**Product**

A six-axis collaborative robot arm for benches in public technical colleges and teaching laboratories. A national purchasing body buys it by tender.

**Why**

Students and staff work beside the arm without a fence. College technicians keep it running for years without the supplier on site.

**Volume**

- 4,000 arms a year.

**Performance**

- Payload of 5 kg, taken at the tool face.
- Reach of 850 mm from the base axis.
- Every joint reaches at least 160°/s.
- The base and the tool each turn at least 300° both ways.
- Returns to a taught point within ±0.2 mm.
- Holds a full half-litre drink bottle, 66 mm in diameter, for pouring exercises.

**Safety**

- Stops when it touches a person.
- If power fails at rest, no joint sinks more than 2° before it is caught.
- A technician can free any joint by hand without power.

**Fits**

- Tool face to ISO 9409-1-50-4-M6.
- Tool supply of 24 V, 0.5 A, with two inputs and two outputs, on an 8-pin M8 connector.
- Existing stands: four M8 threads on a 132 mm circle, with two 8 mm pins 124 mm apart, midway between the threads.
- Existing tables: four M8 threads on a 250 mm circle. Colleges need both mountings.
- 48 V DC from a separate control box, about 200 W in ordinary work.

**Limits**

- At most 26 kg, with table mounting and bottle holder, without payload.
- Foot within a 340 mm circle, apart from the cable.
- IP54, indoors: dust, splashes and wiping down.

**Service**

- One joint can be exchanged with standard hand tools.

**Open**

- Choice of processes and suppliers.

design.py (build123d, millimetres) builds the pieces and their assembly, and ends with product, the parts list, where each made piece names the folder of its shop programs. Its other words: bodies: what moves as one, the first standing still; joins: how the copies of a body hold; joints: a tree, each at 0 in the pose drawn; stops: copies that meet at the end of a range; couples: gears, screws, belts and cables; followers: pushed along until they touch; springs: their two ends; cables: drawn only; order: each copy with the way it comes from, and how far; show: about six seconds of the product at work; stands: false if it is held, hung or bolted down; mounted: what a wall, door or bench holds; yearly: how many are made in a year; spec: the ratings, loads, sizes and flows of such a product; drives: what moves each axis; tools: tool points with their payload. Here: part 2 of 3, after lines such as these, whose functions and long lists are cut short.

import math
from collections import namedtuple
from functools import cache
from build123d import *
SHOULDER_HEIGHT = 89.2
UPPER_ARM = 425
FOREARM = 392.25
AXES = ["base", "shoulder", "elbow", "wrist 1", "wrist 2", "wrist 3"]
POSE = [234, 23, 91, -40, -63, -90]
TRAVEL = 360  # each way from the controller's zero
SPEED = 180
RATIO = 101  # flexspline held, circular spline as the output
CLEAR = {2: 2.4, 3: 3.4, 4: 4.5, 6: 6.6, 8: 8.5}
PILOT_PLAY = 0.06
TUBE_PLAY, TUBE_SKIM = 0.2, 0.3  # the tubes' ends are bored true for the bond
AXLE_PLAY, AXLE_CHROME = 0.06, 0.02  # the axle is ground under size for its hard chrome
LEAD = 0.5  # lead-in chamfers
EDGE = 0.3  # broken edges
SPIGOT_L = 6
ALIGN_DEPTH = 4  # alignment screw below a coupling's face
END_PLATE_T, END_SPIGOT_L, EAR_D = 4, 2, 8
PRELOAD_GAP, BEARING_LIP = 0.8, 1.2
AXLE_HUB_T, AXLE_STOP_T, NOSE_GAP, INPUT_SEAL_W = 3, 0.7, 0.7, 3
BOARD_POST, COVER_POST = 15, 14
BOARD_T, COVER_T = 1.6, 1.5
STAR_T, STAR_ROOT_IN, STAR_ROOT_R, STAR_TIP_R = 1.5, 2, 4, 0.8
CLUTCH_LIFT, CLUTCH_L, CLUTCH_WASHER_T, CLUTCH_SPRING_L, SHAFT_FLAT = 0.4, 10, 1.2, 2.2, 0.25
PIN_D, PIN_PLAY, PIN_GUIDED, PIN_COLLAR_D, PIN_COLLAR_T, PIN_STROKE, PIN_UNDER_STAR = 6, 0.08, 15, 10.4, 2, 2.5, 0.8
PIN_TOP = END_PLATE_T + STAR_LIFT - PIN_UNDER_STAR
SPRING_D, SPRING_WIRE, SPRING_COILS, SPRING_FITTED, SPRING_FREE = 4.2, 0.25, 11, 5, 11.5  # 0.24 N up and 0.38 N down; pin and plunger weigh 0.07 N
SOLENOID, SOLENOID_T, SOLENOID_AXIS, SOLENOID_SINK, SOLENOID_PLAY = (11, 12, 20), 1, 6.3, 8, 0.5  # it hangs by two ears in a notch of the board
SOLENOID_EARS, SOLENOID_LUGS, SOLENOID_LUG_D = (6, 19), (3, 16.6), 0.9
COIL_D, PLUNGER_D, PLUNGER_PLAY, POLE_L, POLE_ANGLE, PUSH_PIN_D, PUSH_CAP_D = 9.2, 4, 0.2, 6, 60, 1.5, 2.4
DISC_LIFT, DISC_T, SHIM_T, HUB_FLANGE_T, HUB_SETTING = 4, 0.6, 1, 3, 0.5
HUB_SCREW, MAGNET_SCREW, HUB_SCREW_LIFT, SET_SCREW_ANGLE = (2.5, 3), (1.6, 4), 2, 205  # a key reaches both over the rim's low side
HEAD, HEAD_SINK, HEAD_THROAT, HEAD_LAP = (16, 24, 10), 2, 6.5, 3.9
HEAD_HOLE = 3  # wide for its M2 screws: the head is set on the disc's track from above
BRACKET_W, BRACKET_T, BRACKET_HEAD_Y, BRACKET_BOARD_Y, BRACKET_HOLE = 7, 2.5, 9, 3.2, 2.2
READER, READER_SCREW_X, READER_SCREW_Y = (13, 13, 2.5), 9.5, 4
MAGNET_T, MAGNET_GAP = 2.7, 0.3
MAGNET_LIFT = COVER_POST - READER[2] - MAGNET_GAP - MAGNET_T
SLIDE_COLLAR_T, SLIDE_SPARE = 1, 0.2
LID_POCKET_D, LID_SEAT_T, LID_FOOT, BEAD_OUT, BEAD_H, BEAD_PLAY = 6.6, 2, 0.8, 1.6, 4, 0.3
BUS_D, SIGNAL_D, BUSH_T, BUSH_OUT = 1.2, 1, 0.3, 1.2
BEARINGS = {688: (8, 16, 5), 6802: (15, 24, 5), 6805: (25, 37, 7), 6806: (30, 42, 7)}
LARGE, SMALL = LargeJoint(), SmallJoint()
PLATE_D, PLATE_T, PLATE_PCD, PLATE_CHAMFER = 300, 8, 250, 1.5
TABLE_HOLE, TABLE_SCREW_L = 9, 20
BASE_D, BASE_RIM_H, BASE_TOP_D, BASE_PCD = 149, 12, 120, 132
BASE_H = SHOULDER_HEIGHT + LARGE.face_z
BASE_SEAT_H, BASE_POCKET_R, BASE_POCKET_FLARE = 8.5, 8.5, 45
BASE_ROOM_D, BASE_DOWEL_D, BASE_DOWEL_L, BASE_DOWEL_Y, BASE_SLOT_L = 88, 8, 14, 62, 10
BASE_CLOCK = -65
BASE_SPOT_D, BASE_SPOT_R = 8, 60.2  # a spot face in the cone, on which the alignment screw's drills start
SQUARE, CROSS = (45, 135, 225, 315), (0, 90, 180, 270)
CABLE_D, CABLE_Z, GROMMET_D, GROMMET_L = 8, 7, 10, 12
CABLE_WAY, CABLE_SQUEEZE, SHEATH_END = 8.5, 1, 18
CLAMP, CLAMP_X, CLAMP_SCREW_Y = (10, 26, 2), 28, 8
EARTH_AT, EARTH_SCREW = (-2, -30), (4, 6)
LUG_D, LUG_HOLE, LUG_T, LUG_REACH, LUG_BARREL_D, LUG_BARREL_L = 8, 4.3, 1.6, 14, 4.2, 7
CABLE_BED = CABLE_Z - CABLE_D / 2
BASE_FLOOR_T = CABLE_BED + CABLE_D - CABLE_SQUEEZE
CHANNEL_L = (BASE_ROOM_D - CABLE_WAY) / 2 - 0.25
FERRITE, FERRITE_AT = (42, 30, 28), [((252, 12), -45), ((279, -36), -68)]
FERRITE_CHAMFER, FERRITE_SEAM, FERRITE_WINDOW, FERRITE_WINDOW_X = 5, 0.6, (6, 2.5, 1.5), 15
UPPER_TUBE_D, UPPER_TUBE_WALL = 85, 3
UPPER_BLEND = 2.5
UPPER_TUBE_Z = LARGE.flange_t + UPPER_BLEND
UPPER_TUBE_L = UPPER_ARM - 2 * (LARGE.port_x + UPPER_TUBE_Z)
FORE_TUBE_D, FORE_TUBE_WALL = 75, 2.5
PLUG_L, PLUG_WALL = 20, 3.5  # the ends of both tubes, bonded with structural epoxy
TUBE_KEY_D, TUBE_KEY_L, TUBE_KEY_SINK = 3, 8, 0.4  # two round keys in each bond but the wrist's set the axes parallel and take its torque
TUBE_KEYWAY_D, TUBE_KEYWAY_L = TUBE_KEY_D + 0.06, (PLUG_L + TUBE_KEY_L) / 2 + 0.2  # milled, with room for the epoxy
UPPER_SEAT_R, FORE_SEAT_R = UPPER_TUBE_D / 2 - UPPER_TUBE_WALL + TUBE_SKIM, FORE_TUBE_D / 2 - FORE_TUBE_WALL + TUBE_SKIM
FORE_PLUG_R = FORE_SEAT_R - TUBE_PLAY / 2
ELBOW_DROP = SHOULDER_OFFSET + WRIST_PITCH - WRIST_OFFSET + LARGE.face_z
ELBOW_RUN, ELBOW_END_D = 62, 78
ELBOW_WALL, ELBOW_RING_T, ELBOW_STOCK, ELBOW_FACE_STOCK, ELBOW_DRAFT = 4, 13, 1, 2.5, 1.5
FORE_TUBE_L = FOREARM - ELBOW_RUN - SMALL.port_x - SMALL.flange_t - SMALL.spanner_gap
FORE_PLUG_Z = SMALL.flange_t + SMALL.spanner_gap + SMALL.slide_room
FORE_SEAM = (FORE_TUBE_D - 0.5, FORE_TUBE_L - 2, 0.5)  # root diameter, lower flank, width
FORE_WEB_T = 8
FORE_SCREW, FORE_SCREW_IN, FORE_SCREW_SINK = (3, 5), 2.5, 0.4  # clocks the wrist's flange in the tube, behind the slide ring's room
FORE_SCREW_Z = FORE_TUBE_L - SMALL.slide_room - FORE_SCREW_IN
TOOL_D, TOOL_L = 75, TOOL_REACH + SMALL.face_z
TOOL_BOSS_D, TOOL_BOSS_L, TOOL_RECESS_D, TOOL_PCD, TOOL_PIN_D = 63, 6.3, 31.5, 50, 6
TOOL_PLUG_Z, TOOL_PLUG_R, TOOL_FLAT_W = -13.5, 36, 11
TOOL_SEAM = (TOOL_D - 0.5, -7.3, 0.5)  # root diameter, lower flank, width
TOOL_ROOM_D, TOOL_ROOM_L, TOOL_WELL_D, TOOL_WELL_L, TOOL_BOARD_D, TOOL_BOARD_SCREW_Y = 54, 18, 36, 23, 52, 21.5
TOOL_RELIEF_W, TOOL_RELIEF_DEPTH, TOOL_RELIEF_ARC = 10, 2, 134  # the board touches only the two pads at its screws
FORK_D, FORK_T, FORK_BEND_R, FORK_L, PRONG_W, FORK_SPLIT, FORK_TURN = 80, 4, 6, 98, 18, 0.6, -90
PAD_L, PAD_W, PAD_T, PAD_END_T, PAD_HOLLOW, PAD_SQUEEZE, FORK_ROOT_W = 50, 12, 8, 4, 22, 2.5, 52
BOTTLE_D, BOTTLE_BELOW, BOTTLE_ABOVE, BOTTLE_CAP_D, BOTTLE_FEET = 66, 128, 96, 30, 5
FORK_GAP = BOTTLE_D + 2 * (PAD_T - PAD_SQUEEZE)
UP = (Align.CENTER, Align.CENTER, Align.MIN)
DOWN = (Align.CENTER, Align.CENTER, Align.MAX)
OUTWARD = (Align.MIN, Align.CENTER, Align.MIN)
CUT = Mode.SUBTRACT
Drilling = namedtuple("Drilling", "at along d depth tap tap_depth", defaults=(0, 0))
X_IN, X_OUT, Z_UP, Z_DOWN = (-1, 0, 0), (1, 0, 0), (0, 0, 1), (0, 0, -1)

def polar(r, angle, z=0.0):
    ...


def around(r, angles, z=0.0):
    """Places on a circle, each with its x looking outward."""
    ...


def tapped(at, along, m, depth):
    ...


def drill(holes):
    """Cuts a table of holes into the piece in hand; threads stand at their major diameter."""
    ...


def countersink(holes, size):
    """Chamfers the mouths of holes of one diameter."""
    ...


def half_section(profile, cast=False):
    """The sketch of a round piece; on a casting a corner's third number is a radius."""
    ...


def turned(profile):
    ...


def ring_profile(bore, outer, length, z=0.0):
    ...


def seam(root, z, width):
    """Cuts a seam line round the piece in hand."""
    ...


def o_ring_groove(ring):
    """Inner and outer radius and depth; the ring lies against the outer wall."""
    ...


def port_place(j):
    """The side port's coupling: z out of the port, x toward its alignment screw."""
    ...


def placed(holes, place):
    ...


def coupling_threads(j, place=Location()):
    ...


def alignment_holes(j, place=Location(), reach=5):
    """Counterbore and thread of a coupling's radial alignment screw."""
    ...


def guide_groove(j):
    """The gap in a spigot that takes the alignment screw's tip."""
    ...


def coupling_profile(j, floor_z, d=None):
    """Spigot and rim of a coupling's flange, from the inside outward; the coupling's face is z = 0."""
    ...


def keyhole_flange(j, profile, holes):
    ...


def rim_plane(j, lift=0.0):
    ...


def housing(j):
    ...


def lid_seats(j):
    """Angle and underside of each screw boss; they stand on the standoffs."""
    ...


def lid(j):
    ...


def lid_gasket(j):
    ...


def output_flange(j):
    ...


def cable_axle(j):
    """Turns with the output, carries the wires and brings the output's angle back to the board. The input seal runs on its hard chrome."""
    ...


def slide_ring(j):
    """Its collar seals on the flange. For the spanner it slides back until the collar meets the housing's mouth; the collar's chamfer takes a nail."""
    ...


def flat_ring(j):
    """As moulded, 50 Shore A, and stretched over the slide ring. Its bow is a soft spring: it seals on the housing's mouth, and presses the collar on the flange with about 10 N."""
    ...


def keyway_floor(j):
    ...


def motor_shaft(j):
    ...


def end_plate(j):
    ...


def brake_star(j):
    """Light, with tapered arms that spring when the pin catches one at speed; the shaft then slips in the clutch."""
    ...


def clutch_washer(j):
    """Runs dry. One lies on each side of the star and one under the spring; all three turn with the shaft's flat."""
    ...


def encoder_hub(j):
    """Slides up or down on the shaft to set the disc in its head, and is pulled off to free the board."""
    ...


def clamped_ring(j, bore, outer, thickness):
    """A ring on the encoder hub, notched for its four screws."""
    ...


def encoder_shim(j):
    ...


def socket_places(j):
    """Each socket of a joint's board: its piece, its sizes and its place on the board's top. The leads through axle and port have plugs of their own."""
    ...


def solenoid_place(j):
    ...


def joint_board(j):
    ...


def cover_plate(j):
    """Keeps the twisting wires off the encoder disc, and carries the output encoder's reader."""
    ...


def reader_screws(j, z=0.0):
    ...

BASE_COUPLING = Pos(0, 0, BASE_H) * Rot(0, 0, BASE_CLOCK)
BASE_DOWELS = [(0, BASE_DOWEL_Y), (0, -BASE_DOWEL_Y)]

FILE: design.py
def make_mounting_plate():
    with BuildPart() as plate:
        with BuildSketch():
            Circle(PLATE_D / 2)
            with Locations(*around(PLATE_PCD / 2, CROSS)):
                Circle(TABLE_HOLE / 2, mode=CUT)
            with Locations(*around(BASE_PCD / 2, SQUARE)):
                Circle(8 / 2, mode=CUT)  # M8
            with Locations(*BASE_DOWELS):
                Circle(BASE_DOWEL_D / 2, mode=CUT)
        extrude(amount=PLATE_T)
        chamfer(plate.faces().sort_by(Axis.Z)[-1].outer_wire().edges(), PLATE_CHAMFER)
    return plate.part


def base_profile():
    pilot, pilot_z = LARGE.pilot_d / 2, BASE_H - SPIGOT_L - 0.5
    return [(0, 0), (BASE_D / 2, 0, LEAD), (BASE_D / 2, BASE_RIM_H), (BASE_TOP_D / 2, BASE_H), (pilot, BASE_H, LEAD), (pilot, pilot_z),
            (BASE_ROOM_D / 2, pilot_z), (BASE_ROOM_D / 2, BASE_FLOOR_T), (0, BASE_FLOOR_T)]


def bolt_pocket():
    """Room for a base bolt's washer, flaring outward; the bolt stands at the origin."""
    touch = Vector(polar(BASE_POCKET_R, 90 + BASE_POCKET_FLARE))
    far = touch + Vector(polar(30, BASE_POCKET_FLARE))
    with BuildSketch() as sketch:
        with BuildLine():
            ThreePointArc(touch, (-BASE_POCKET_R, 0), (touch.X, -touch.Y))
            Polyline((touch.X, -touch.Y), (far.X, -far.Y), far, touch)
        make_face()
    return sketch.sketch


def base_cable_holes():
    mouth = (BASE_D / 2, 0, CABLE_Z)
    return [Drilling(mouth, X_IN, GROMMET_D, GROMMET_L), Drilling(mouth, X_IN, CABLE_WAY, BASE_D / 2 - CHANNEL_L)]


def base_spot_face(place):
    return placed([Drilling((BASE_D / 2, 0, -ALIGN_DEPTH), X_IN, BASE_SPOT_D, BASE_D / 2 - BASE_SPOT_R)], place)


def base_dowel_hole():
    return Drilling((*BASE_DOWELS[0], 0), Z_UP, BASE_DOWEL_D, BASE_DOWEL_L - PLATE_T + 2)


def clamp_threads():
    return [tapped((CLAMP_X, side * CLAMP_SCREW_Y, BASE_FLOOR_T), Z_DOWN, 3, 5) for side in (1, -1)]


def earth_thread():
    return [tapped((*EARTH_AT, BASE_FLOOR_T), Z_DOWN, *EARTH_SCREW)]  # the floor round it is masked from the paint


def make_base_bracket():
    with BuildPart() as base:
        revolve(half_section(base_profile()), Axis.Z)
        for place in around(BASE_PCD / 2, SQUARE, BASE_SEAT_H):
            extrude(place * bolt_pocket(), BASE_H, dir=Z_UP, mode=CUT)
        with Locations(*around(BASE_PCD / 2, SQUARE)):
            Hole(CLEAR[8] / 2)
        with BuildSketch(Pos(*BASE_DOWELS[1])):  # the second dowel only clocks the base
            SlotOverall(BASE_SLOT_L, BASE_DOWEL_D, rotation=90)
        extrude(amount=base_dowel_hole().depth, mode=CUT)
        with BuildSketch(Pos(CHANNEL_L / 2, 0, CABLE_BED)):  # the cable's channel
            SlotCenterToCenter(CHANNEL_L, CABLE_WAY)
        extrude(amount=CABLE_D, mode=CUT)
        drill(base_spot_face(BASE_COUPLING) + alignment_holes(LARGE, BASE_COUPLING, BASE_SPOT_R - LARGE.align_r))
        drill(coupling_threads(LARGE, BASE_COUPLING) + base_cable_holes() + [base_dowel_hole()] + clamp_threads() + earth_thread())
    return base.part


def make_cable_clamp():
    """Screwed down across the channel, it squeezes the cable's jacket and takes its pull."""
    with BuildPart() as bar:
        with BuildSketch():
            RectangleRounded(*CLAMP[:2], 2)
            with Locations((0, CLAMP_SCREW_Y), (0, -CLAMP_SCREW_Y)):
                Circle(CLEAR[3] / 2, mode=CUT)
        extrude(amount=CLAMP[2])
    return bar.part


# ======== Upper arm, elbow and forearm

def keyways(seat_r, z, along):
    """The two half-round keyways in a tube's seat or on its plug, from its end."""
    return [Drilling((0, side * (seat_r - TUBE_KEY_SINK), z), along, TUBE_KEYWAY_D, TUBE_KEYWAY_L) for side in (1, -1)]


def upper_tube_profile():
    outer, bore, depth = UPPER_TUBE_D / 2, UPPER_TUBE_D / 2 - UPPER_TUBE_WALL, PLUG_L + 1
    end = [(bore, depth), (UPPER_SEAT_R, depth), (UPPER_SEAT_R, 0, LEAD), (outer, 0)]
    return end + [(r, UPPER_TUBE_L - z, *edge) for r, z, *edge in end[::-1]]


def upper_tube_keyways():
    return keyways(UPPER_SEAT_R, 0, Z_UP), keyways(UPPER_SEAT_R, UPPER_TUBE_L, Z_DOWN)


def make_upper_tube():
    with BuildPart() as tube:
        revolve(half_section(upper_tube_profile()), Axis.Z)
        for end in upper_tube_keyways():
            drill(end)
    return tube.part


def upper_flange_profile():
    plug, top = UPPER_SEAT_R - TUBE_PLAY / 2, UPPER_TUBE_Z + PLUG_L
    bore = round(plug - PLUG_WALL)
    return [(bore, -1.5, LEAD), *coupling_profile(LARGE, -1.5), (UPPER_TUBE_D / 2 + UPPER_BLEND, LARGE.flange_t), (UPPER_TUBE_D / 2, UPPER_TUBE_Z),
            (plug, UPPER_TUBE_Z), (plug, top, 1), (bore, top, LEAD)]


def upper_flange_holes():
    return [Drilling(polar(LARGE.coupling_pcd / 2, a), Z_UP, CLEAR[LARGE.screw], LARGE.flange_t) for a in LARGE.coupling_angles]


def upper_flange_keyways():
    return keyways(UPPER_SEAT_R, UPPER_TUBE_Z + PLUG_L, Z_DOWN)


def make_upper_tube_flange():
    """Its screws lie in the open, so it has plain holes that their heads shut."""
    with BuildPart() as flange:
        revolve(half_section(upper_flange_profile()), Axis.Z)
        extrude(guide_groove(LARGE), -SPIGOT_L, mode=CUT)
        drill(upper_flange_holes() + upper_flange_keyways())
    return flange.part


ELBOW_END = Plane((-ELBOW_RUN, 0, -ELBOW_DROP), x_dir=Z_DOWN, z_dir=X_IN)


def elbow_sections(inset, steps=6):
    """Circles along the bend, shrinking from the large coupling to the forearm."""
    sections = []
    for k in range(steps + 1):
        c, s, _ = polar(1, 90 * k / steps)
        throat, back = [Vector((ELBOW_RUN + side * LARGE.port_r) * c - ELBOW_RUN, 0, -(ELBOW_DROP + side * ELBOW_END_D / 2) * s) for side in (-1, 1)]
        across = throat - back
        with BuildSketch(Plane((throat + back) / 2, x_dir=across, z_dir=Vector(0, 1, 0).cross(across))) as sketch:
            Circle(across.length / 2 - inset)
        sections.append(sketch.sketch)
    return sections


@cache
def elbow_skin():
    """As cast, with stock on the coupling's face and on the plug for the tube."""
    with BuildPart() as skin:
        loft(elbow_sections(0))
        for end, r, length in ((Plane.XY, LARGE.port_r - 0.5, ELBOW_FACE_STOCK), (ELBOW_END, FORE_PLUG_R + ELBOW_STOCK, PLUG_L + ELBOW_FACE_STOCK)):
            with Locations(end):
                Cylinder(r, length + 3, align=UP)
            for side in (1, -1):
                split(bisect_by=Plane(Location(end) * Pos(0, 0, length) * Rot(side * ELBOW_DRAFT, 0, 0)), keep=Keep.BOTTOM)
    return skin.part


@cache
def elbow_core():
    """The hollow, with its prints beyond both ends."""
    bore = FORE_PLUG_R - PLUG_WALL
    with BuildPart() as core:
        loft(elbow_sections(ELBOW_WALL))
        split(bisect_by=Plane.XY.offset(-ELBOW_RING_T), keep=Keep.BOTTOM)
        split(bisect_by=ELBOW_END.offset(-ELBOW_WALL), keep=Keep.BOTTOM)
        fillet(core.faces().filter_by(GeomType.PLANE).edges(), 1.5)
        with Locations((0, 0, -ELBOW_RING_T - 8)):
            Cylinder(LARGE.pilot_d / 2 - ELBOW_STOCK, ELBOW_RING_T + 28, align=UP)
        with Locations(ELBOW_END.offset(-ELBOW_WALL - 12)):
            Cylinder(bore, PLUG_L + ELBOW_WALL + 32, align=UP)
    return core.part


def elbow_keyways():
    return placed(keyways(FORE_SEAT_R, PLUG_L, Z_DOWN), Location(ELBOW_END))


def make_elbow_counterpart():
    skin, core = elbow_skin(), elbow_core()
    pilot = LARGE.pilot_d / 2
    with BuildPart() as elbow:
        add(skin)
        add(core, mode=CUT)
        revolve(half_section([(0, 3), (LARGE.body_r, 3), (LARGE.body_r, 0), (pilot, 0, LEAD), (pilot, -SPIGOT_L - 0.5), (0, -SPIGOT_L - 0.5)]), Axis.Z, mode=CUT)
        plug = half_section([(0, PLUG_L), (FORE_PLUG_R, PLUG_L, LEAD), (FORE_PLUG_R, 0), (FORE_PLUG_R + 2, 0), (FORE_PLUG_R + 2, PLUG_L + 3), (0, PLUG_L + 3)])
        revolve(Location(ELBOW_END) * plug, Axis(ELBOW_END.origin, ELBOW_END.z_dir), mode=CUT)
        drill(coupling_threads(LARGE) + alignment_holes(LARGE) + elbow_keyways())
    return elbow.part


def forearm_tube_profile():
    outer, bore, slide = FORE_TUBE_D / 2, FORE_TUBE_D / 2 - FORE_TUBE_WALL, SMALL.slide_bore / 2
    step, depth = FORE_TUBE_L - SMALL.slide_room, PLUG_L + 1
    return [(bore, depth), (FORE_SEAT_R, depth), (FORE_SEAT_R, 0, LEAD), (outer, 0, EDGE), (outer, FORE_TUBE_L, EDGE), (slide, FORE_TUBE_L, EDGE),
            (slide, step), (FORE_SEAT_R, step, LEAD), (FORE_SEAT_R, step - depth), (bore, step - depth)]


def forearm_tube_hole():
    return [Drilling((-FORE_TUBE_D / 2, 0, FORE_SCREW_Z), X_OUT, FORE_SCREW[0] + 0.1, FORE_TUBE_WALL + 1)]


def forearm_tube_keyways():
    return keyways(FORE_SEAT_R, 0, Z_UP)


def make_forearm_tube():
    with BuildPart() as tube:
        revolve(half_section(forearm_tube_profile()), Axis.Z)
        seam(*FORE_SEAM)
        drill(forearm_tube_hole() + forearm_tube_keyways())
    return tube.part


def forearm_flange_profile():
    neck, top, inside = SMALL.spline_d / 2 + 1.5, FORE_PLUG_Z + PLUG_L, FORE_PLUG_R - PLUG_WALL
    bore, web = neck - 5, FORE_PLUG_Z + FORE_WEB_T
    return [(bore, -1, LEAD), *coupling_profile(SMALL, -1), (neck, SMALL.flange_t), (neck, FORE_PLUG_Z), (FORE_PLUG_R, FORE_PLUG_Z),
            (FORE_PLUG_R, top, 1), (inside, top, LEAD), (inside, web), (bore, web, LEAD)]


def forearm_flange_thread():
    return [tapped((-FORE_PLUG_R, 0, FORE_PLUG_Z + FORE_SCREW_IN), X_OUT, FORE_SCREW[0], 4)]


def make_forearm_flange():
    return keyhole_flange(SMALL, forearm_flange_profile(), forearm_flange_thread())


# ======== Tool flange and bottle fork

def tool_flange_profile():
    step, pilot = TOOL_BOSS_L - TOOL_L, SMALL.pilot_d / 2
    return [(0, step), (TOOL_RECESS_D / 2, step), (TOOL_RECESS_D / 2, -TOOL_L, LEAD), (TOOL_BOSS_D / 2, -TOOL_L, 0.8), (TOOL_BOSS_D / 2, step),
            (TOOL_D / 2, step, 1.5), (TOOL_D / 2, 0, EDGE), (pilot, 0, LEAD), (pilot, -SPIGOT_L - 0.5), (TOOL_ROOM_D / 2, -SPIGOT_L - 0.5),
            (TOOL_ROOM_D / 2, -TOOL_ROOM_L), (TOOL_WELL_D / 2, -TOOL_ROOM_L), (TOOL_WELL_D / 2, -TOOL_WELL_L), (0, -TOOL_WELL_L)]


def tool_face_threads():
    return [tapped(polar(TOOL_PCD / 2, a, -TOOL_L), Z_UP, 6, 8.5) for a in SQUARE]


def tool_pin_hole():
    return [Drilling((TOOL_PCD / 2, 0, -TOOL_L), Z_UP, TOOL_PIN_D, 6.5)]


def tool_board_threads():
    return [tapped((0, side * TOOL_BOARD_SCREW_Y, -TOOL_ROOM_L), Z_DOWN, 3, 5.5) for side in (1, -1)]


def tool_plug_thread():
    return [Drilling((TOOL_PLUG_R, 0, TOOL_PLUG_Z), X_IN, 7, 11, 8, 10)]  # M8 x 1


def tool_reliefs():
    """Start, middle and end of each arc along which the board's ledge is cut down."""
    return [[polar(TOOL_BOARD_SCREW_Y, a + k * TOOL_RELIEF_ARC / 2) for k in (-1, 0, 1)] for a in (0, 180)]


def make_tool_flange():
    with BuildPart() as flange:
        revolve(half_section(tool_flange_profile()), Axis.Z)
        seam(*TOOL_SEAM)
        with Locations((TOOL_PLUG_R, 0, TOOL_PLUG_Z - TOOL_FLAT_W / 2)):  # the flat on which the connector sits
            Box(TOOL_D, TOOL_D, TOOL_FLAT_W, align=OUTWARD, mode=CUT)
        with BuildSketch(Plane.XY.offset(-TOOL_ROOM_L)):
            for arc in tool_reliefs():
                SlotArc(Edge.make_three_point_arc(*arc), TOOL_RELIEF_W)
        extrude(amount=TOOL_RELIEF_DEPTH, dir=Z_DOWN, mode=CUT)
        drill(coupling_threads(SMALL) + alignment_holes(SMALL) + tool_face_threads() + tool_pin_hole() + tool_board_threads() + tool_plug_thread())
        countersink(tool_face_threads() + tool_pin_hole(), LEAD)
    return flange.part


def make_tool_board():
    with BuildPart() as board:
        with BuildSketch():
            Circle(TOOL_BOARD_D / 2)
            with Locations((0, TOOL_BOARD_SCREW_Y), (0, -TOOL_BOARD_SCREW_Y)):
                Circle(CLEAR[3] / 2, mode=CUT)
        extrude(amount=BOARD_T)
    return board.part


def jaw_foot(reach):
    """A jaw's flat foot, half of a round plate, with its prong as far as that reach."""
    with BuildSketch() as sketch:
        Circle(FORK_D / 2)
        Rectangle(FORK_D, FORK_ROOT_W, mode=Mode.INTERSECT)
        Rectangle(PRONG_W, 2 * reach)
        with Locations(*around(TOOL_PCD / 2, SQUARE)):
            Circle(CLEAR[6] / 2, mode=CUT)
        split(bisect_by=Plane.ZX.offset(FORK_SPLIT / 2))
    return sketch.sketch


def make_fork_jaw():
    with BuildPart() as jaw:
        extrude(jaw_foot(FORK_GAP / 2 - FORK_BEND_R), FORK_T, dir=Z_UP)
        with BuildSketch(Plane.YZ):
            RectangleRounded(FORK_GAP + 2 * FORK_T, 2 * FORK_L, FORK_BEND_R + FORK_T, align=(Align.CENTER, Align.MIN))
            with Locations((0, FORK_T)):
                RectangleRounded(FORK_GAP, 2 * FORK_L, FORK_BEND_R, align=(Align.CENTER, Align.MIN), mode=CUT)
            Rectangle(FORK_GAP, FORK_L, align=(Align.MIN, Align.MIN), mode=Mode.INTERSECT)
            Rectangle(FORK_ROOT_W, FORK_L, mode=CUT)
        extrude(amount=PRONG_W / 2, both=True)
    return jaw.part


def make_fork_pad():
    """Firm microcellular urethane, about 30 N on the bottle, which rides over a ramp into the hollow; y = 0 is its glued back."""
    r = BOTTLE_D / 2
    crest = PAD_T + r - math.sqrt(r * r - PAD_HOLLOW ** 2 / 4)
    with BuildPart() as pad:
        with BuildSketch() as sketch:
            with BuildLine():
                RadiusArc((-PAD_HOLLOW / 2, crest), (PAD_HOLLOW / 2, crest), -r)
                Polyline((PAD_HOLLOW / 2, crest), (PAD_L / 2, PAD_END_T), (PAD_L / 2, 0), (-PAD_L / 2, 0), (-PAD_L / 2, PAD_END_T), (-PAD_HOLLOW / 2, crest))
            make_face()
            fillet(sketch.vertices(), 1.5)
        extrude(amount=PAD_W, dir=Z_UP)
    return pad.part


# ======== The joint's pieces in their two sizes

def make_large_housing():
    return housing(LARGE)


def make_large_lid():
    return lid(LARGE)


def make_large_lid_gasket():
    return lid_gasket(LARGE)


def make_large_output_flange():
    return output_flange(LARGE)


def make_large_cable_axle():
    return cable_axle(LARGE)


def make_large_slide_ring():
    return slide_ring(LARGE)


def make_large_flat_ring():
    return flat_ring(LARGE)


def make_large_motor_shaft():
    return motor_shaft(LARGE)


def make_large_end_plate():
    return end_plate(LARGE)


def make_large_brake_star():
    return brake_star(LARGE)


def make_large_clutch_washer():
    return clutch_washer(LARGE)


def make_large_encoder_hub():
    return encoder_hub(LARGE)


def make_large_encoder_shim():
    return encoder_shim(LARGE)


def make_large_joint_board():
    return joint_board(LARGE)


def make_large_cover_plate():
    return cover_plate(LARGE)


def make_small_housing():
    return housing(SMALL)


def make_small_lid():
    return lid(SMALL)


def make_small_lid_gasket():
    return lid_gasket(SMALL)


def make_small_output_flange():
    return output_flange(SMALL)


def make_small_cable_axle():
    return cable_axle(SMALL)


def make_small_slide_ring():
    return slide_ring(SMALL)


def make_small_flat_ring():
    return flat_ring(SMALL)


def make_small_motor_shaft():
    return motor_shaft(SMALL)


def make_small_end_plate():
    return end_plate(SMALL)


def make_small_brake_star():
    return brake_star(SMALL)


def make_small_clutch_washer():
    return clutch_washer(SMALL)


def make_small_encoder_hub():
    return encoder_hub(SMALL)


def make_small_encoder_shim():
    return encoder_shim(SMALL)


def make_small_joint_board():
    return joint_board(SMALL)


def make_small_cover_plate():
    return cover_plate(SMALL)


# ======== Bought units of a joint

def raceway(j, play):
    """The V of the crossed rollers, between the gear's inner and outer ring."""
    r, z, size = j.spline_d / 2 + play, (j.gear_step + j.seal[1] + j.gear_l - 3.5) / 2, j.screw - 0.5
    return [(r, z - size), (r + size, z), (r, z + size)]


def flexspline(j):
    """The hat-shaped flexspline with the output bearing's outer ring; z = 0 is the output's face."""
    teeth, outer, bore, seal = j.teeth_d / 2, j.gear_d / 2, j.spline_d / 2 + 0.02, j.seal[0] / 2
    with BuildPart() as hat:
        revolve(half_section([(teeth - 0.6, 1), (teeth, 1), (teeth, j.gear_l - 1.6), (bore, j.gear_l - 1.6), *raceway(j, 0.02)[::-1],
                              (bore, j.gear_step + j.seal[1]), (seal, j.gear_step + j.seal[1]), (seal, j.gear_step), (outer, j.gear_step, EDGE),
                              (outer, j.gear_l, LEAD), (bore + 1, j.gear_l), (bore + 1, j.gear_l - 1), (teeth - 0.6, j.gear_l - 1)]), Axis.Z)
        with Locations(*around(j.gear_pcd / 2, j.gear_angles)):
            Hole((j.screw + 0.5) / 2)
    return hat.part


def spline_threads(j):
    return [Drilling(polar(j.spline_pcd / 2, a), Z_UP, j.screw, j.spline_screw_l - j.web_t + 1.5) for a in j.spline_angles]


def circular_spline(j):
    """The rigid toothed ring with the output bearing's inner ring and rollers."""
    teeth, outer, top = j.teeth_d / 2 + 0.05, (j.spline_d - PILOT_PLAY) / 2, j.gear_l - 3.5
    with BuildPart() as ring:
        revolve(half_section([(teeth, 0), (outer, 0, LEAD), *raceway(j, -PILOT_PLAY / 2), (outer, top), (teeth + 1, top), (teeth + 1, j.teeth_l), (teeth, j.teeth_l)]), Axis.Z)
        drill(spline_threads(j))
    return ring.part


def wave_generator(j):
    # the oval cam in its thin ball bearing, drawn round
    bore, outer, low = j.cam_bore / 2, j.teeth_d / 2 - 0.65, j.cam_z - j.spline_z
    with BuildPart() as cam:
        revolve(half_section([(bore, low), (0.72 * outer, low), (0.72 * outer, 1), (outer, 1, EDGE), (outer, j.teeth_l + 1, EDGE), (1.36 * bore + 0.5, j.teeth_l + 1),
                              (1.36 * bore + 0.5, low + j.cam_l, EDGE), (bore, low + j.cam_l, 0.2)]), Axis.Z)
        Box(bore - j.key_depth + j.key[0] + 0.2, j.key[0] + 0.02, j.gear_l, align=OUTWARD, mode=CUT)
    return cam.part


def lip_seal(shaft_d, outer, width):
    """Its open side, which looks at the grease, is up."""
    lip = shaft_d / 2
    t = min(1, (outer - shaft_d) / 6)
    return turned([(lip + 0.8 * t, 0), (outer / 2, 0), (outer / 2, width), (outer / 2 - t, width), (outer / 2 - t, t), (lip + 1.4 * t, t), (lip + 0.8 * t, width - 0.4), (lip, width - 0.8)])


def output_seal(j):
    return lip_seal(j.spline_d - PILOT_PLAY, *j.seal)


def input_seal(j):
    """Shuts the gap between motor shaft and cable axle; the front bearing's own seals shut the bulkhead."""
    return lip_seal(j.axle_d - AXLE_PLAY, j.input_seal_d, INPUT_SEAL_W)


def o_ring(bore, cord):
    with BuildPart() as ring:
        Torus((bore + cord) / 2, cord / 2)
    return ring.part


def shaft_key(j):
    with BuildPart() as key:
        with BuildSketch():
            SlotOverall(j.key[1], j.key[0])
        extrude(amount=j.key[0])
        chamfer(key.faces().filter_by(Axis.Z).edges(), 0.2)
    return key.part


def circlip(sizes):
    root, thickness, _ = sizes
    with BuildPart() as clip:
        with BuildSketch():
            with Locations((0.4, 0)):
                Circle(0.56 * root + 1)
            with Locations((-root / 2 - 1.7, 2), (-root / 2 - 1.7, -2)):
                Circle(1.7)
                Circle(0.8, mode=CUT)
            Circle(root / 2, mode=CUT)
            Rectangle(root, 1, align=(Align.MAX, Align.CENTER), mode=CUT)
        extrude(amount=-thickness)
    return clip.part


def stator_stack(j):
    with BuildPart() as stack:
        revolve(half_section(ring_profile(j.air_d, j.stator_d, j.stack_l)), Axis.Z)
        with PolarLocations(j.air_d / 2, 18, 10):
            Box(2.4, 1.2, j.stack_l, align=UP, mode=CUT)
    return stack.part


def stator_windings(j):
    inner, outer = j.air_d + 2.6, j.stator_d - 2 * j.winding_rim
    with BuildPart() as coils:
        for z, way in ((0, -1), (j.stack_l, 1)):
            end = z + way * j.winding_h
            revolve(half_section([(inner / 2, z), (outer / 2, z), (outer / 2, end, 1.2), (inner / 2, end, 1.2)]), Axis.Z)
    return coils.part


def rotor(j):
    outer = j.air_d - 1.2
    with BuildPart() as magnets:
        revolve(half_section(ring_profile(j.rotor_bore, outer, j.stack_l + 4, -2)), Axis.Z)
        with PolarLocations(outer / 2, 20, 9):
            Box(4, 0.5, 3 * j.stack_l, mode=CUT)
    return magnets.part


def inner_ring(number):
    bore, outer, width = BEARINGS[number]
    race = (bore + 0.32 * (outer - bore)) / 2
    return turned([(bore / 2, 0, EDGE), (race, 0), (race, width), (bore / 2, width, EDGE)])


def outer_ring(number):
    bore, outer, width = BEARINGS[number]
    race, land = (bore + 0.32 * (outer - bore)) / 2 + 0.04, (outer - 0.3 * (outer - bore)) / 2
    return turned([(race, EDGE), (land, EDGE), (land, 0), (outer / 2, 0, EDGE), (outer / 2, width, EDGE), (land, width), (land, width - EDGE), (race, width - EDGE)])


def preload_washer(j):
    # a wave washer, drawn flat at its working height
    outer = BEARINGS[j.rear][1] - 0.8
    return turned(ring_profile(outer - 3.4, outer, PRELOAD_GAP))


def clutch_spring(j):
    # a crest-to-crest wave spring, drawn as its envelope at its fitted length
    return turned(ring_profile(j.clutch_seat + 0.5, j.clutch_d - 0.5, CLUTCH_SPRING_L))


def cable_bush(j):
    """Lines the axle from end to end, so that the twisting wires rub on no metal; z = 0 is the axle's foot."""
    outer = j.axle_d - 2 * j.axle_wall + 0.02
    return turned(ring_profile(outer - 2 * BUSH_T, outer, j.axle_l + 2 * BUSH_OUT, -BUSH_OUT))


def encoder_disc(j):
    return clamped_ring(j, j.hub_d, j.disc_d, DISC_T)


def magnet_thread(j):
    return [Drilling((j.magnet_d / 2, 0, MAGNET_T / 2), X_IN, MAGNET_SCREW[0], (j.magnet_d - j.axle_d) / 2 + 0.5)]


def magnet_ring(j):
    """It stands free of the steady bearing, and is slid up the axle against a foil under the reader before its screw is set."""
    with BuildPart() as ring:
        revolve(half_section(ring_profile(j.axle_d, j.magnet_d, MAGNET_T)), Axis.Z)
        drill(magnet_thread(j))
    return ring.part


def make_encoder_head():
    """The optical fork; x = 0 is its nose, z = 0 the board's top."""
    length, width, height = HEAD
    with BuildPart() as head:
        with Locations((0, 0, BRACKET_T)):
            Box(length, width / 2, height - BRACKET_T, align=OUTWARD)
        with BuildSketch(Plane.XY.offset(BRACKET_T)):
            with Locations((length - BRACKET_W / 2 - 0.5, 0)):
                RectangleRounded(BRACKET_W + 1, width, 2)
        extrude(amount=height - BRACKET_T - HEAD_SINK)
        with Locations((0, 0, DISC_LIFT - 0.5)):
            Box(HEAD_THROAT, width, DISC_T + 1, align=OUTWARD, mode=CUT)
        with Locations(*[(length - BRACKET_W / 2, side * BRACKET_HEAD_Y, height) for side in (1, -1)]):
            Hole(HEAD_HOLE / 2)
    return head.part


def reader_threads():
    return [Drilling((READER_SCREW_X, side * READER_SCREW_Y, 0), Z_DOWN, 2, READER[2]) for side in (1, -1)]


def make_output_reader():
    with BuildPart() as reader:
        Box(*READER, align=(Align.MIN, Align.CENTER, Align.MAX))
        drill(reader_threads())
    return reader.part


def pole_face(r):
    """A point of the cone in which the plunger meets the fixed pole."""
    return r, POLE_L - SOLENOID_SINK + (r - PUSH_PIN_D / 2) / math.tan(math.radians(POLE_ANGLE / 2))


def make_solenoid():
    """A steel U with its coil and fixed pole, open outward; z = 0 is the board's top, on which its ears are soldered."""
    depth, width, height = SOLENOID
    coil, top = height - 2 * SOLENOID_T, height - SOLENOID_SINK
    bore, way = (PLUNGER_D + PLUNGER_PLAY) / 2, (PUSH_PIN_D + PLUNGER_PLAY) / 2
    with BuildPart() as frame:
        with Locations((-SOLENOID_AXIS, 0, -SOLENOID_SINK)):
            Box(depth, width, height, align=OUTWARD)
            with Locations((SOLENOID_T, 0, SOLENOID_T)):
                Box(depth, width, coil, align=OUTWARD, mode=CUT)
        with Locations((0, 0, SOLENOID_T - SOLENOID_SINK)):
            Cylinder(COIL_D / 2, coil, align=UP)
        with Locations((-SOLENOID_AXIS, 0, 0)):
            Box(*SOLENOID_EARS, SOLENOID_T, align=OUTWARD)
        revolve(half_section([(0, -SOLENOID_SINK), (way, -SOLENOID_SINK), pole_face(way), pole_face(bore), (bore, top), (0, top)]), Axis.Z, mode=CUT)
    return frame.part

def make_solenoid_plunger():
    """Drawn home. The cap on its push pin bears on the brake pin and ends the stroke; at the top a finger frees the brake without power."""
    r, pin, cap = PLUNGER_D / 2, PUSH_PIN_D / 2, PUSH_CAP_D / 2
    foot, stop, top = PIN_TOP - END_PLATE_T - BOARD_POST - BOARD_T, -SOLENOID_SINK - PIN_STROKE, SOLENOID[2] - SOLENOID_SINK + 1
    return turned([(0, foot), (cap, foot, EDGE), (cap, stop), (pin, stop), pole_face(pin), pole_face(r), (r, top, EDGE), (0, top)])


def poles(socket):
    """Contacts of a socket, row by row."""
    return [((row - (socket.rows - 1) / 2) * socket.pitch, (k - (socket.poles - 1) / 2) * socket.pitch) for row in range(socket.rows) for k in range(socket.poles)]


def plugged_socket(socket):
    """A board header with its keyed, latching plug."""
    depth, width, height = socket.size
    with BuildPart() as pair:
        Box(depth, width, 0.6 * height, align=UP)
        Box(depth - 1, width - 1, height, align=UP)
        Box(depth / 2, width / 3, 0.9 * height, align=OUTWARD)  # key
        drill([Drilling((x, y, height), Z_DOWN, 0.6 * socket.pitch, 1) for x, y in poles(socket)])
    return pair.part


# ======== Other bought parts

CAP_HEADS = {2: (3.8, 1.5), 3: (5.5, 2.5), 4: (7, 3), 8: (13, 6)}  # ISO 4762: head, key
BUTTON_HEADS = {3: (5.7, 1.65, 2), 4: (7.6, 2.2, 2.5), 6: (10.5, 3.3, 4), 8: (14, 4.4, 5)}  # ISO 7380: head, height, key
HEX_HEADS = {3: (5.5, 2), 4: (7, 2.8)}  # ISO 4017: across flats, height
SET_KEYS = {1.6: 0.7, 2.5: 1.3, 3: 1.5}  # ISO 4026
WASHERS = {2: (2.2, 5, 0.3), 8: (8.4, 16, 1.6)}  # ISO 7089: bore, outside, thickness
POST_AF = 5.5


def socket_screw(profile, height, key):
    with BuildPart() as screw:
        revolve(half_section(profile), Axis.Z)
        with BuildSketch(Plane.XY.offset(height)):
            RegularPolygon(key / 2, 6, major_radius=False)
        extrude(amount=-0.55 * height, mode=CUT)
    return screw.part


def cap_screw(m, length):
    head, key = CAP_HEADS[m]
    return socket_screw([(0, -length), (m / 2, -length), (m / 2, 0), (head / 2, 0), (head / 2, m, m / 10), (0, m)], m, key)


def washer_screw(m, length):
    """A cap screw with its captive washer."""
    (head, key), (_, washer, t) = CAP_HEADS[m], WASHERS[m]
    return socket_screw([(0, t - length), (m / 2, t - length), (m / 2, 0), (washer / 2, 0), (washer / 2, t), (head / 2, t), (head / 2, t + m, m / 10), (0, t + m)], t + m, key)


def button_screw(m, length):
    head, height, key = BUTTON_HEADS[m]
    dome = [(head / 2, 0), (head / 2, 0.15 * height), (0.4 * head, 0.65 * height), (0.24 * head, height)]
    return socket_screw([(0, -length), (m / 2, -length), (m / 2, 0), *dome, (0, height)], height, key)


def set_screw(m, length):
    with BuildPart() as screw:
        revolve(half_section([(0, -length), (m / 2, -length, 0.12 * m), (m / 2, 0), (0, 0)]), Axis.Z)
        with BuildSketch():
            RegularPolygon(SET_KEYS[m] / 2, 6, major_radius=False)
        extrude(amount=-0.4 * length, mode=CUT)
    return screw.part


def coupling_screw(j):
    """A hexagon screw with its captive washer."""
    (flats, height), (washer_d, washer_t) = HEX_HEADS[j.screw], j.washer
    with BuildPart() as screw:
        Cylinder(j.screw / 2, j.coupling_screw_l - washer_t, align=DOWN)
        Cylinder(washer_d / 2, washer_t, align=UP)
        with BuildSketch(Plane.XY.offset(washer_t)):
            RegularPolygon(flats / 2, 6, major_radius=False, rotation=30)
        extrude(amount=height)
    return screw.part


def post_depth(length):
    return min(6, length - 1.5)


def standoff(length, stud):
    with BuildPart() as post:
        with BuildSketch():
            RegularPolygon(POST_AF / 2, 6, major_radius=False, rotation=30)
        extrude(amount=length)
        Cylinder(3 / 2, stud, align=DOWN)
        drill([Drilling((0, 0, length), Z_DOWN, 3, post_depth(length))])
    return post.part


def dowel(d, length):
    return turned([(0, 0), (d / 2, 0, d / 10), (d / 2, length, d / 10), (0, length)])


def plain_washer(m):
    return turned(ring_profile(*WASHERS[m]))


def make_earth_lug():
    with BuildPart() as lug:
        with BuildSketch():
            Circle(LUG_D / 2)
            Rectangle(LUG_REACH - LUG_BARREL_L, LUG_BARREL_D, align=(Align.MIN, Align.CENTER))
            Circle(LUG_HOLE / 2, mode=CUT)
        extrude(amount=LUG_T)
        with BuildSketch(Plane((LUG_REACH, 0, LUG_BARREL_D / 2), z_dir=X_IN)):
            Circle(LUG_BARREL_D / 2)
            Circle(LARGE.power_d / 2, mode=CUT)
        extrude(amount=LUG_BARREL_L)
    return lug.part


def make_cable_grommet():
    bore, outer = CABLE_D / 2, GROMMET_D / 2 + 0.2
    return turned([(bore, -GROMMET_L), (outer, -GROMMET_L, LEAD), (outer, 0), (outer + 1, 0), (outer + 1, 2, LEAD), (bore, 2)])


def make_ferrite_clamp():
    with BuildPart() as case:
        Box(*FERRITE, align=UP)
        chamfer(case.edges().filter_by(Axis.X), FERRITE_CHAMFER)
        bevels = [Plane(face.center(), x_dir=X_OUT, z_dir=face.normal_at()) for face in case.faces().sort_by(SortBy.AREA)[:4]]
        with Locations(*bevels), Locations((-FERRITE_WINDOW_X, 0), (FERRITE_WINDOW_X, 0)):
            Box(*FERRITE_WINDOW, align=DOWN, mode=CUT)  # windows behind the claws that keep the cores
        with BuildSketch(Plane.XY.offset((FERRITE[2] - FERRITE_SEAM) / 2)):  # the seam between the halves
            Rectangle(*FERRITE[:2])
            Rectangle(FERRITE[0] - 2 * FERRITE_SEAM, FERRITE[1] - 2 * FERRITE_SEAM, mode=CUT)
        extrude(amount=FERRITE_SEAM, mode=CUT)
        with Locations(*[(x, -FERRITE[1] / 2, FERRITE[2] / 2) for x in (-11, 11)]):
            Box(7, 3, 8)  # latches
        with Locations(Plane((0, 0, FERRITE[2] / 2), z_dir=X_IN)):
            Hole(CABLE_D / 2)
    return case.part


def make_tool_connector():
    with BuildPart() as plug:
        revolve(half_section([(0, -8), (4, -8), (4, 0), (5.2, 0), (5.2, 2, EDGE), (4, 2), (4, 9, EDGE), (0, 9)]), Axis.Z)
        drill([Drilling(polar(2.1 * bool(k), k * 360 / 7, 9), Z_DOWN, 0.8, 4) for k in range(8)])
    return plug.part


def make_connector_cap():
    return turned([(4, 3), (5, 3, EDGE), (5, 10.5, 1), (0, 10.5), (0, 9), (4, 9)])


def make_bottle():
    r, cap = BOTTLE_D / 2, BOTTLE_CAP_D / 2
    ribs = [p for z in range(-105, -20, 16) for p in ((r, z - 3), (r - 1.5, z), (r, z + 3))]
    with BuildPart() as bottle:
        revolve(half_section([(0, -BOTTLE_BELOW), (r, -BOTTLE_BELOW, 12), *ribs, (r, BOTTLE_ABOVE - 55, 35), (cap - 2, BOTTLE_ABOVE - 22), (cap - 2, BOTTLE_ABOVE - 14),
                              (cap, BOTTLE_ABOVE - 14), (cap, BOTTLE_ABOVE, 2), (0, BOTTLE_ABOVE)], cast=True), Axis.Z)
        with Locations((0, 0, BOTTLE_ABOVE - 18)):  # neck ring
            Cylinder(cap + 1.5, 1.5)
        with Locations((0, 0, 5 - BOTTLE_BELOW)), PolarLocations(r, BOTTLE_FEET, 180 / BOTTLE_FEET):  # clefts between the feet
            Cylinder(7, BOTTLE_D, rotation=(0, 55, 0), mode=CUT)
    return bottle.part


# ======== The links' frames

def output_coupling(module, j, turn):
    return module * Pos(0, 0, j.face_z) * Rot(0, 0, turn)


TABLE = Pos(0, 0, TABLE_SCREW_L - WASHERS[8][2] - PLATE_T)  # its top; the plate's screws go down into it
BASE = TABLE * Pos(0, 0, PLATE_T)
BASE_JOINT = BASE * Pos(0, 0, SHOULDER_HEIGHT) * Rot(0, 0, POSE[0])
SHOULDER_JOINT = BASE_JOINT * port_place(LARGE) * Rot(0, 0, POSE[1]) * Pos(0, 0, -LARGE.face_z)
ELBOW_JOINT = SHOULDER_JOINT * Pos(UPPER_ARM, 0, 0) * Rot(0, 0, 180)
ELBOW = output_coupling(ELBOW_JOINT, LARGE, POSE[2])
WRIST_1 = ELBOW * Pos(-FOREARM, 0, -ELBOW_DROP) * Rot(180, 0, 0)
WRIST_2 = output_coupling(WRIST_1, SMALL, POSE[3]) * port_place(SMALL).inverse()
WRIST_3 = output_coupling(WRIST_2, SMALL, POSE[4]) * port_place(SMALL).inverse()
TOOL = output_coupling(WRIST_3, SMALL, POSE[5])
TOOL_FACE = TOOL * Pos(0, 0, -TOOL_L) * Rot(180, 0, 0)

Module = namedtuple("Module", "axis size place housed output turn")
MODULES = [Module(AXES[0], LARGE, BASE_JOINT, "shoulder link", "frame", BASE_CLOCK - POSE[0]),
           Module(AXES[1], LARGE, SHOULDER_JOINT, "upper arm", "shoulder link", -POSE[1]),
           Module(AXES[2], LARGE, ELBOW_JOINT, "upper arm", "forearm", POSE[2]),
           Module(AXES[3], SMALL, WRIST_1, "forearm", "wrist 1 link", POSE[3]),
           Module(AXES[4], SMALL, WRIST_2, "wrist 1 link", "wrist 2 link", POSE[4]),
           Module(AXES[5], SMALL, WRIST_3, "wrist 2 link", "tool link", POSE[5])]


# ======== Where each copy sits, what holds it, and the order of assembly

PLACES, BODIES, JOINS = {}, {"frame": []}, []
JOINTS, COUPLES, FOLLOWERS, DRIVES, STOPS, SPRINGS, CABLES = [], [], [], [], [], [], []
FLIP = Rot(180, 0, 0)


def point(place, at=(0, 0, 0)):
    return list(Plane(place).from_local_coords(tuple(at)))


def way(place, direction=Z_UP):
    return list(Vector(point(place, direction)) - place.position)


def put(piece, body, place):
    PLACES.setdefault(piece, []).append(place)
    BODIES.setdefault(body, []).append(f"{piece}-{len(PLACES[piece])}")
    return BODIES[body][-1]


def place_of(copy):
    piece, _, number = copy.rpartition("-")
    return PLACES[piece][int(number) - 1]


def join(how, copy, *others):
    JOINS.extend([copy, other, how] for other in others)
    return copy


def step(copies, travel, direction=Z_UP):
    """Copies that come in along one of the first one's own axes."""
    copies = [copies] if isinstance(copies, str) else list(copies)
    return {"put": copies, "from": way(place_of(copies[0]), direction), "travel": travel}


def aside(name, first, *steps):
    return {"group": name, "steps": [{"put": [first]}, *steps]}


def bring(name, place, travel, direction=Z_UP):
    return {"put": ["@" + name], "from": way(place, direction), "travel": travel}


def build_module(m):
    """One joint module, built on the bench; gives its group and the steps that close its lid."""
    j, (spin, slip, brake, release) = m.size, [f"{m.axis} {body}" for body in ("rotor", "brake star", "brake pin", "brake plunger")]
    at = lambda z=0.0, place=Location(): m.place * Pos(0, 0, z) * place
    out = lambda z=0.0, place=Location(): at(z, Rot(0, 0, m.turn) * place)
    keyed = lambda z=0.0, place=Location(): at(z, Rot(0, 0, SET_SCREW_ANGLE) * place)
    sized = lambda piece, body, place: put(f"{j.name} {piece}", body, place)
    bearing = lambda number, z, inner, outer: (put(f"Bearing {number} inner ring", inner, at(z)), put(f"Bearing {number} outer ring", outer, at(z)))
    far = 1.3 * j.body_d

    # motor
    case = sized("housing", m.housed, at())
    stack = join("glue", sized("stator stack", m.housed, at(j.stator_z)), case)
    coils = sized("stator windings", m.housed, at(j.stator_z))
    shaft = sized("motor shaft", spin, keyed())
    magnets = join("glue", sized("rotor", spin, at(j.stator_z)), shaft)
    front, rear = bearing(j.front, j.front_z, spin, m.housed), bearing(j.rear, j.rear_z, spin, m.housed)
    key = sized("shaft key", spin, keyed(0, Location(keyway_floor(j))))
    inner_seal = sized("input seal", spin, at(j.nose_z + INPUT_SEAL_W, FLIP))
    join("press", shaft, front[0], rear[0], key, inner_seal)
    join("glue", front[1], case)  # retaining compound; the rear bearing floats under its wave washer
    washer = sized("preload wave washer", m.housed, at(j.plate_z - 2))
    shield = sized("end plate", m.housed, at())
    posts = around(j.post_r, j.post_angles)
    steps = [step([stack, coils], far),
             aside(spin, shaft, step(magnets, 80, Z_DOWN), step(front, 50, Z_DOWN), step(rear, 35), step(key, 10), step(inner_seal, 10)),
             bring(spin, m.place, far), step(washer, far), step(shield, far),
             step([put(f"Standoff {BOARD_POST}", m.housed, at(j.plate_z, p)) for p in posts], 60)]

    # gear, rings and output
    hat, spline = sized("flexspline", m.housed, at(j.spline_z)), sized("circular spline", m.output, out(j.spline_z))
    cam = sized("wave generator", spin, keyed(j.spline_z))
    seal = join("press", sized("output seal", m.housed, at(j.spline_z + j.gear_step)), hat)
    hat_ring = sized("hat O-ring", m.housed, at(j.seat_z + o_ring_groove(j.hat_o_ring)[2] / 2))
    spline_ring = sized("spline O-ring", m.output, out(j.spline_z - o_ring_groove(j.spline_o_ring)[2] / 2))
    # only when the coupling's screws are tight is the slide ring drawn home, and the flat ring stretched over the new link into the gap
    slide = sized("slide ring", m.housed, at(j.spline_z))
    band = join("press", sized("flat ring", m.housed, at(j.spline_z + SLIDE_COLLAR_T)), slide)  # stretched on
    flange = sized("output flange", m.output, out(j.face_z))
    axle = join("glue", sized("cable axle", m.output, out(j.axle_z)), flange)
    bush = join("press", sized("cable bush", m.output, out(j.axle_z)), axle)  # both its ends are then flared hot
    gear_screws = [put(f"{j.gear_screw} M{j.screw}x{j.gear_screw_l}", m.housed, at(j.spline_z + j.gear_step, p * FLIP)) for p in around(j.gear_pcd / 2, j.gear_angles)]
    flange_screws = [put(f"Cap screw M{j.screw}x{j.spline_screw_l}", m.output, out(j.spline_z - j.web_t, p * FLIP)) for p in around(j.spline_pcd / 2, j.spline_angles)]
    # the gear's screws are drawn up crosswise, in steps, while the motor turns slowly, so that the gear settles on its wave generator
    steps += [step(hat_ring, 50, Z_DOWN), step([hat, spline, cam], 50, Z_DOWN), step(gear_screws, 50), step(seal, 25, Z_DOWN),
              step(sized("circlip", spin, at(j.cam_z)), 15, Z_DOWN), aside(m.axis + " rings", slide, step(band, 15)), bring(m.axis + " rings", m.place, 15, Z_DOWN),
              aside(m.axis + " output", flange, step(axle, 15), step(bush, far), step(spline_ring, far)), bring(m.axis + " output", m.place, far, Z_DOWN), step(flange_screws, 25)]

    # brake
    pin_at, head_at = around(j.pin_r, [j.pin_angle])[0], around(j.bracket_r, [j.head_angle])[0]
    spring, pin = put("Brake spring", m.housed, at(j.deck_z - PIN_GUIDED - SPRING_FITTED, pin_at)), put("Brake pin", brake, at(j.deck_z, pin_at))
    seat, under, over = [sized("clutch washer", spin, keyed(z)) for z in (j.clutch_z, j.star_z - CLUTCH_WASHER_T, j.star_z + STAR_T)]
    wave = sized("clutch spring", spin, at(j.clutch_z + CLUTCH_WASHER_T))
    star = sized("brake star", slip, at(j.star_z, Rot(0, 0, j.pin_angle)))
    steps += [step(piece, 70) for piece in (spring, pin, seat, wave, under, star, over, sized("clutch circlip", spin, keyed(j.clip_top)))]

    # board
    board = sized("joint board", m.housed, at(j.board_z))
    sockets = [put(piece, m.housed, at(j.board_top, place)) for piece, _, place in socket_places(j).values()]
    solenoid, plunger = put("Brake solenoid", m.housed, at(j.board_top, solenoid_place(j))), put("Solenoid plunger", release, at(j.board_top, solenoid_place(j)))
    join("solder", board, solenoid, *sockets)
    bracket = put("Encoder bracket", m.housed, at(j.board_top, head_at))
    bracket_screws = [put("Encoder screw M2x4", m.housed, at(j.board_z, head_at * Pos(0, side * BRACKET_BOARD_Y) * FLIP)) for side in (1, -1)]
    steps += [aside(m.axis + " board", board, step(sockets, 15), step([solenoid, plunger], 15), step(bracket, 15), step(bracket_screws, 15)),
              bring(m.axis + " board", m.place, 50), step([put(f"Standoff {COVER_POST}", m.housed, at(j.board_top, p)) for p in posts], 45)]

    # encoders and cover plate
    radial = lambda size, body, tip_r, z: put("Set screw M{}x{}".format(*size), body, keyed(z, Pos(tip_r + size[1], 0) * Rot(0, 90, 0)))
    hub = sized("encoder hub", spin, keyed())
    steady = bearing(j.steady, j.steady_z, m.output, spin)
    join("glue", steady[1], hub)  # retaining compound
    join("glue", steady[0], axle)  # a medium grade, which cures after the hub is set and gives way to a puller
    disc, shim = sized("encoder disc", spin, keyed(j.disc_z)), sized("encoder shim", spin, keyed(j.disc_z + DISC_T))
    disc_screws = [put("Cap screw M2x4", spin, keyed(j.disc_z + DISC_T + SHIM_T, p)) for p in around(j.disc_pcd / 2, SQUARE)]
    head = sized("encoder head", m.housed, at(j.board_top, around(j.head_r, [j.head_angle])[0]))
    head_screws = [put("Encoder screw M2x8", m.housed, at(j.board_top + HEAD[2] - HEAD_SINK, head_at * Pos(0, side * BRACKET_HEAD_Y))) for side in (1, -1)]
    magnet = sized("output encoder ring", m.output, keyed(j.board_top + MAGNET_LIFT))
    cover = sized("cover plate", m.housed, at(j.cover_z))
    reader = put("Output encoder reader", m.housed, at(j.cover_z, around(j.reader_r, [j.reader_angle])[0]))
    steps += [aside(m.axis + " encoder", hub, step(steady, 15), step(disc, 15), step(shim, 15), step(disc_screws, 15)),
              bring(m.axis + " encoder", m.place, 45), step(radial(HUB_SCREW, spin, j.flat_x, j.hub_z + HUB_SCREW_LIFT), j.body_r),
              {"put": [head], "path": [way(place_of(head), (HEAD_LAP + LEAD, 0, 0)), way(m.place, (0, 0, 40))]}, step(head_screws, 35), step(magnet, 35),
              aside(m.axis + " cover", cover, step(reader, 10, Z_DOWN), step([put("Cap screw M2x4", m.housed, at(j.cover_top, p)) for p in reader_screws(j)], 10)),
              bring(m.axis + " cover", m.place, 35)]
    steps.append(step([put(f"Standoff {length}", m.housed, at(j.cover_top, p)) for p, length in zip(posts, j.lid_posts)], 30))
    steps.append(step(radial(MAGNET_SCREW, m.output, (j.axle_d - AXLE_PLAY) / 2, j.board_top + MAGNET_LIFT + MAGNET_T / 2), j.body_r))  # sets the reader's gap

    # lid
    cap = sized("lid", m.housed, at())
    gasket = sized("lid gasket", m.housed, m.place * Location(rim_plane(j)))
    lid_screws = [put("Lid screw", m.housed, at(z + LID_SEAT_T, around(j.post_r, [a])[0])) for a, z in lid_seats(j)]

    # what moves
    housing_moves = m.axis in AXES[:2]
    parent, child = (m.output, m.housed) if housing_moves else (m.housed, m.output)
    line, zero = {"at": point(m.place), "axis": way(m.place)}, (POSE[AXES.index(m.axis)] - 180 * (m.axis == "base"))
    # the range is the controller's; on a table, shoulder and elbow meet the table or the arm sooner
    JOINTS.insert(AXES.index(m.axis), {"name": m.axis, "type": "hinge", "on": parent, "moves": child, **line, "range": [-TRAVEL - zero, TRAVEL - zero]})
    JOINTS.append({"name": spin, "type": "hinge", "on": m.housed, "moves": spin, **line})
    JOINTS.append({"name": slip, "type": "hinge", "on": spin, "moves": slip, **line, "holds_by": [under, star]})  # pressed by the wave spring; it slips only in a hard stop
    JOINTS.extend({"name": body, "type": "slide", "on": m.housed, "moves": body, "at": point(place_of(piece)), "axis": way(m.place), "range": [0, PIN_STROKE]}
                  for body, piece in ((release, plunger), (brake, pin)))
    FOLLOWERS.append({"joint": brake, "between": [pin, plunger], "toward": 1})
    COUPLES.append({"follows": spin, "drive": m.axis, "ratio": -RATIO if housing_moves else RATIO, "between": [cam, hat if housing_moves else spline], "unit": True})
    rated, peak = (108, 150) if j is LARGE else (11, 28)  # rated: the gear's largest average torque
    DRIVES.append({"joint": m.axis, "by": [stack, magnets], "rated": rated, "peak": peak, "speed": SPEED, "brake": True})
    DRIVES.append({"joint": release, "by": [solenoid, plunger], "rated": 0.6, "peak": 4, "speed": 100})
    STOPS.extend({"joint": release, "at": end, "between": [plunger, solenoid]} for end in (0, PIN_STROKE))
    SPRINGS.append({"copy": spring, "from": [m.housed, point(place_of(spring))], "to": [brake, point(place_of(spring), (0, 0, SPRING_FITTED))]})
    return aside(m.axis + " module", case, *steps), [step(gasket, 45), step(cap, 45), step(lid_screws, 25)]


def coupling_screws(j, body, place):
    return step([put(f"{j.name} coupling screw", body, place * p) for p in around(j.coupling_pcd / 2, j.coupling_angles, j.flange_t)], 20)


def alignment_screw(j, body, place):
    return step(put(f"Button screw M3x{j.align_l}", body, place * Pos(j.align_r, 0, -ALIGN_DEPTH) * Rot(0, 90, 0)), 35)


def bolt_on(group, port, side):
    """A coupling of the upper tube: straight on, then its screws, five from either side of the tube."""
    screws = [put("Tube screw", "upper arm", port * p) for p in around(LARGE.coupling_pcd / 2, LARGE.coupling_angles, LARGE.flange_t)]
    halves = [{"put": half, "path": [way(port, (0, 0, 20)), way(port, (0, y, 0))]} for half, y in ((screws[:5], LARGE.body_d), (screws[5:], -LARGE.body_d))]
    return [bring(group, port, 30, (0, 0, side)), alignment_screw(LARGE, "upper arm", port), *halves]


def couple(group, j, body, place, side):
    """A keyhole coupling: the group comes on from that side, is twisted home and takes the alignment screw."""
    # its hexagon screws stand a turn loose for the twist, and are then torqued with a standard open spanner, through the lane that the slide ring leaves
    twist = {"at": point(place), "axis": way(place), "angle": -side * j.twist}
    return [{**bring(group, place, 30, (0, 0, side)), "turn": twist}, alignment_screw(j, body, place)]


def tube_keys(plug, body, ways):
    """They are slid into the plug's keyways with the epoxy, before the tube goes on."""
    places = [place_of(plug) * Location(Plane(w.at, z_dir=w.along).offset((PLUG_L - TUBE_KEY_L) / 2)) for w in ways]
    return step([join("glue", put("Tube key", body, place), plug) for place in places], 20, Z_DOWN)
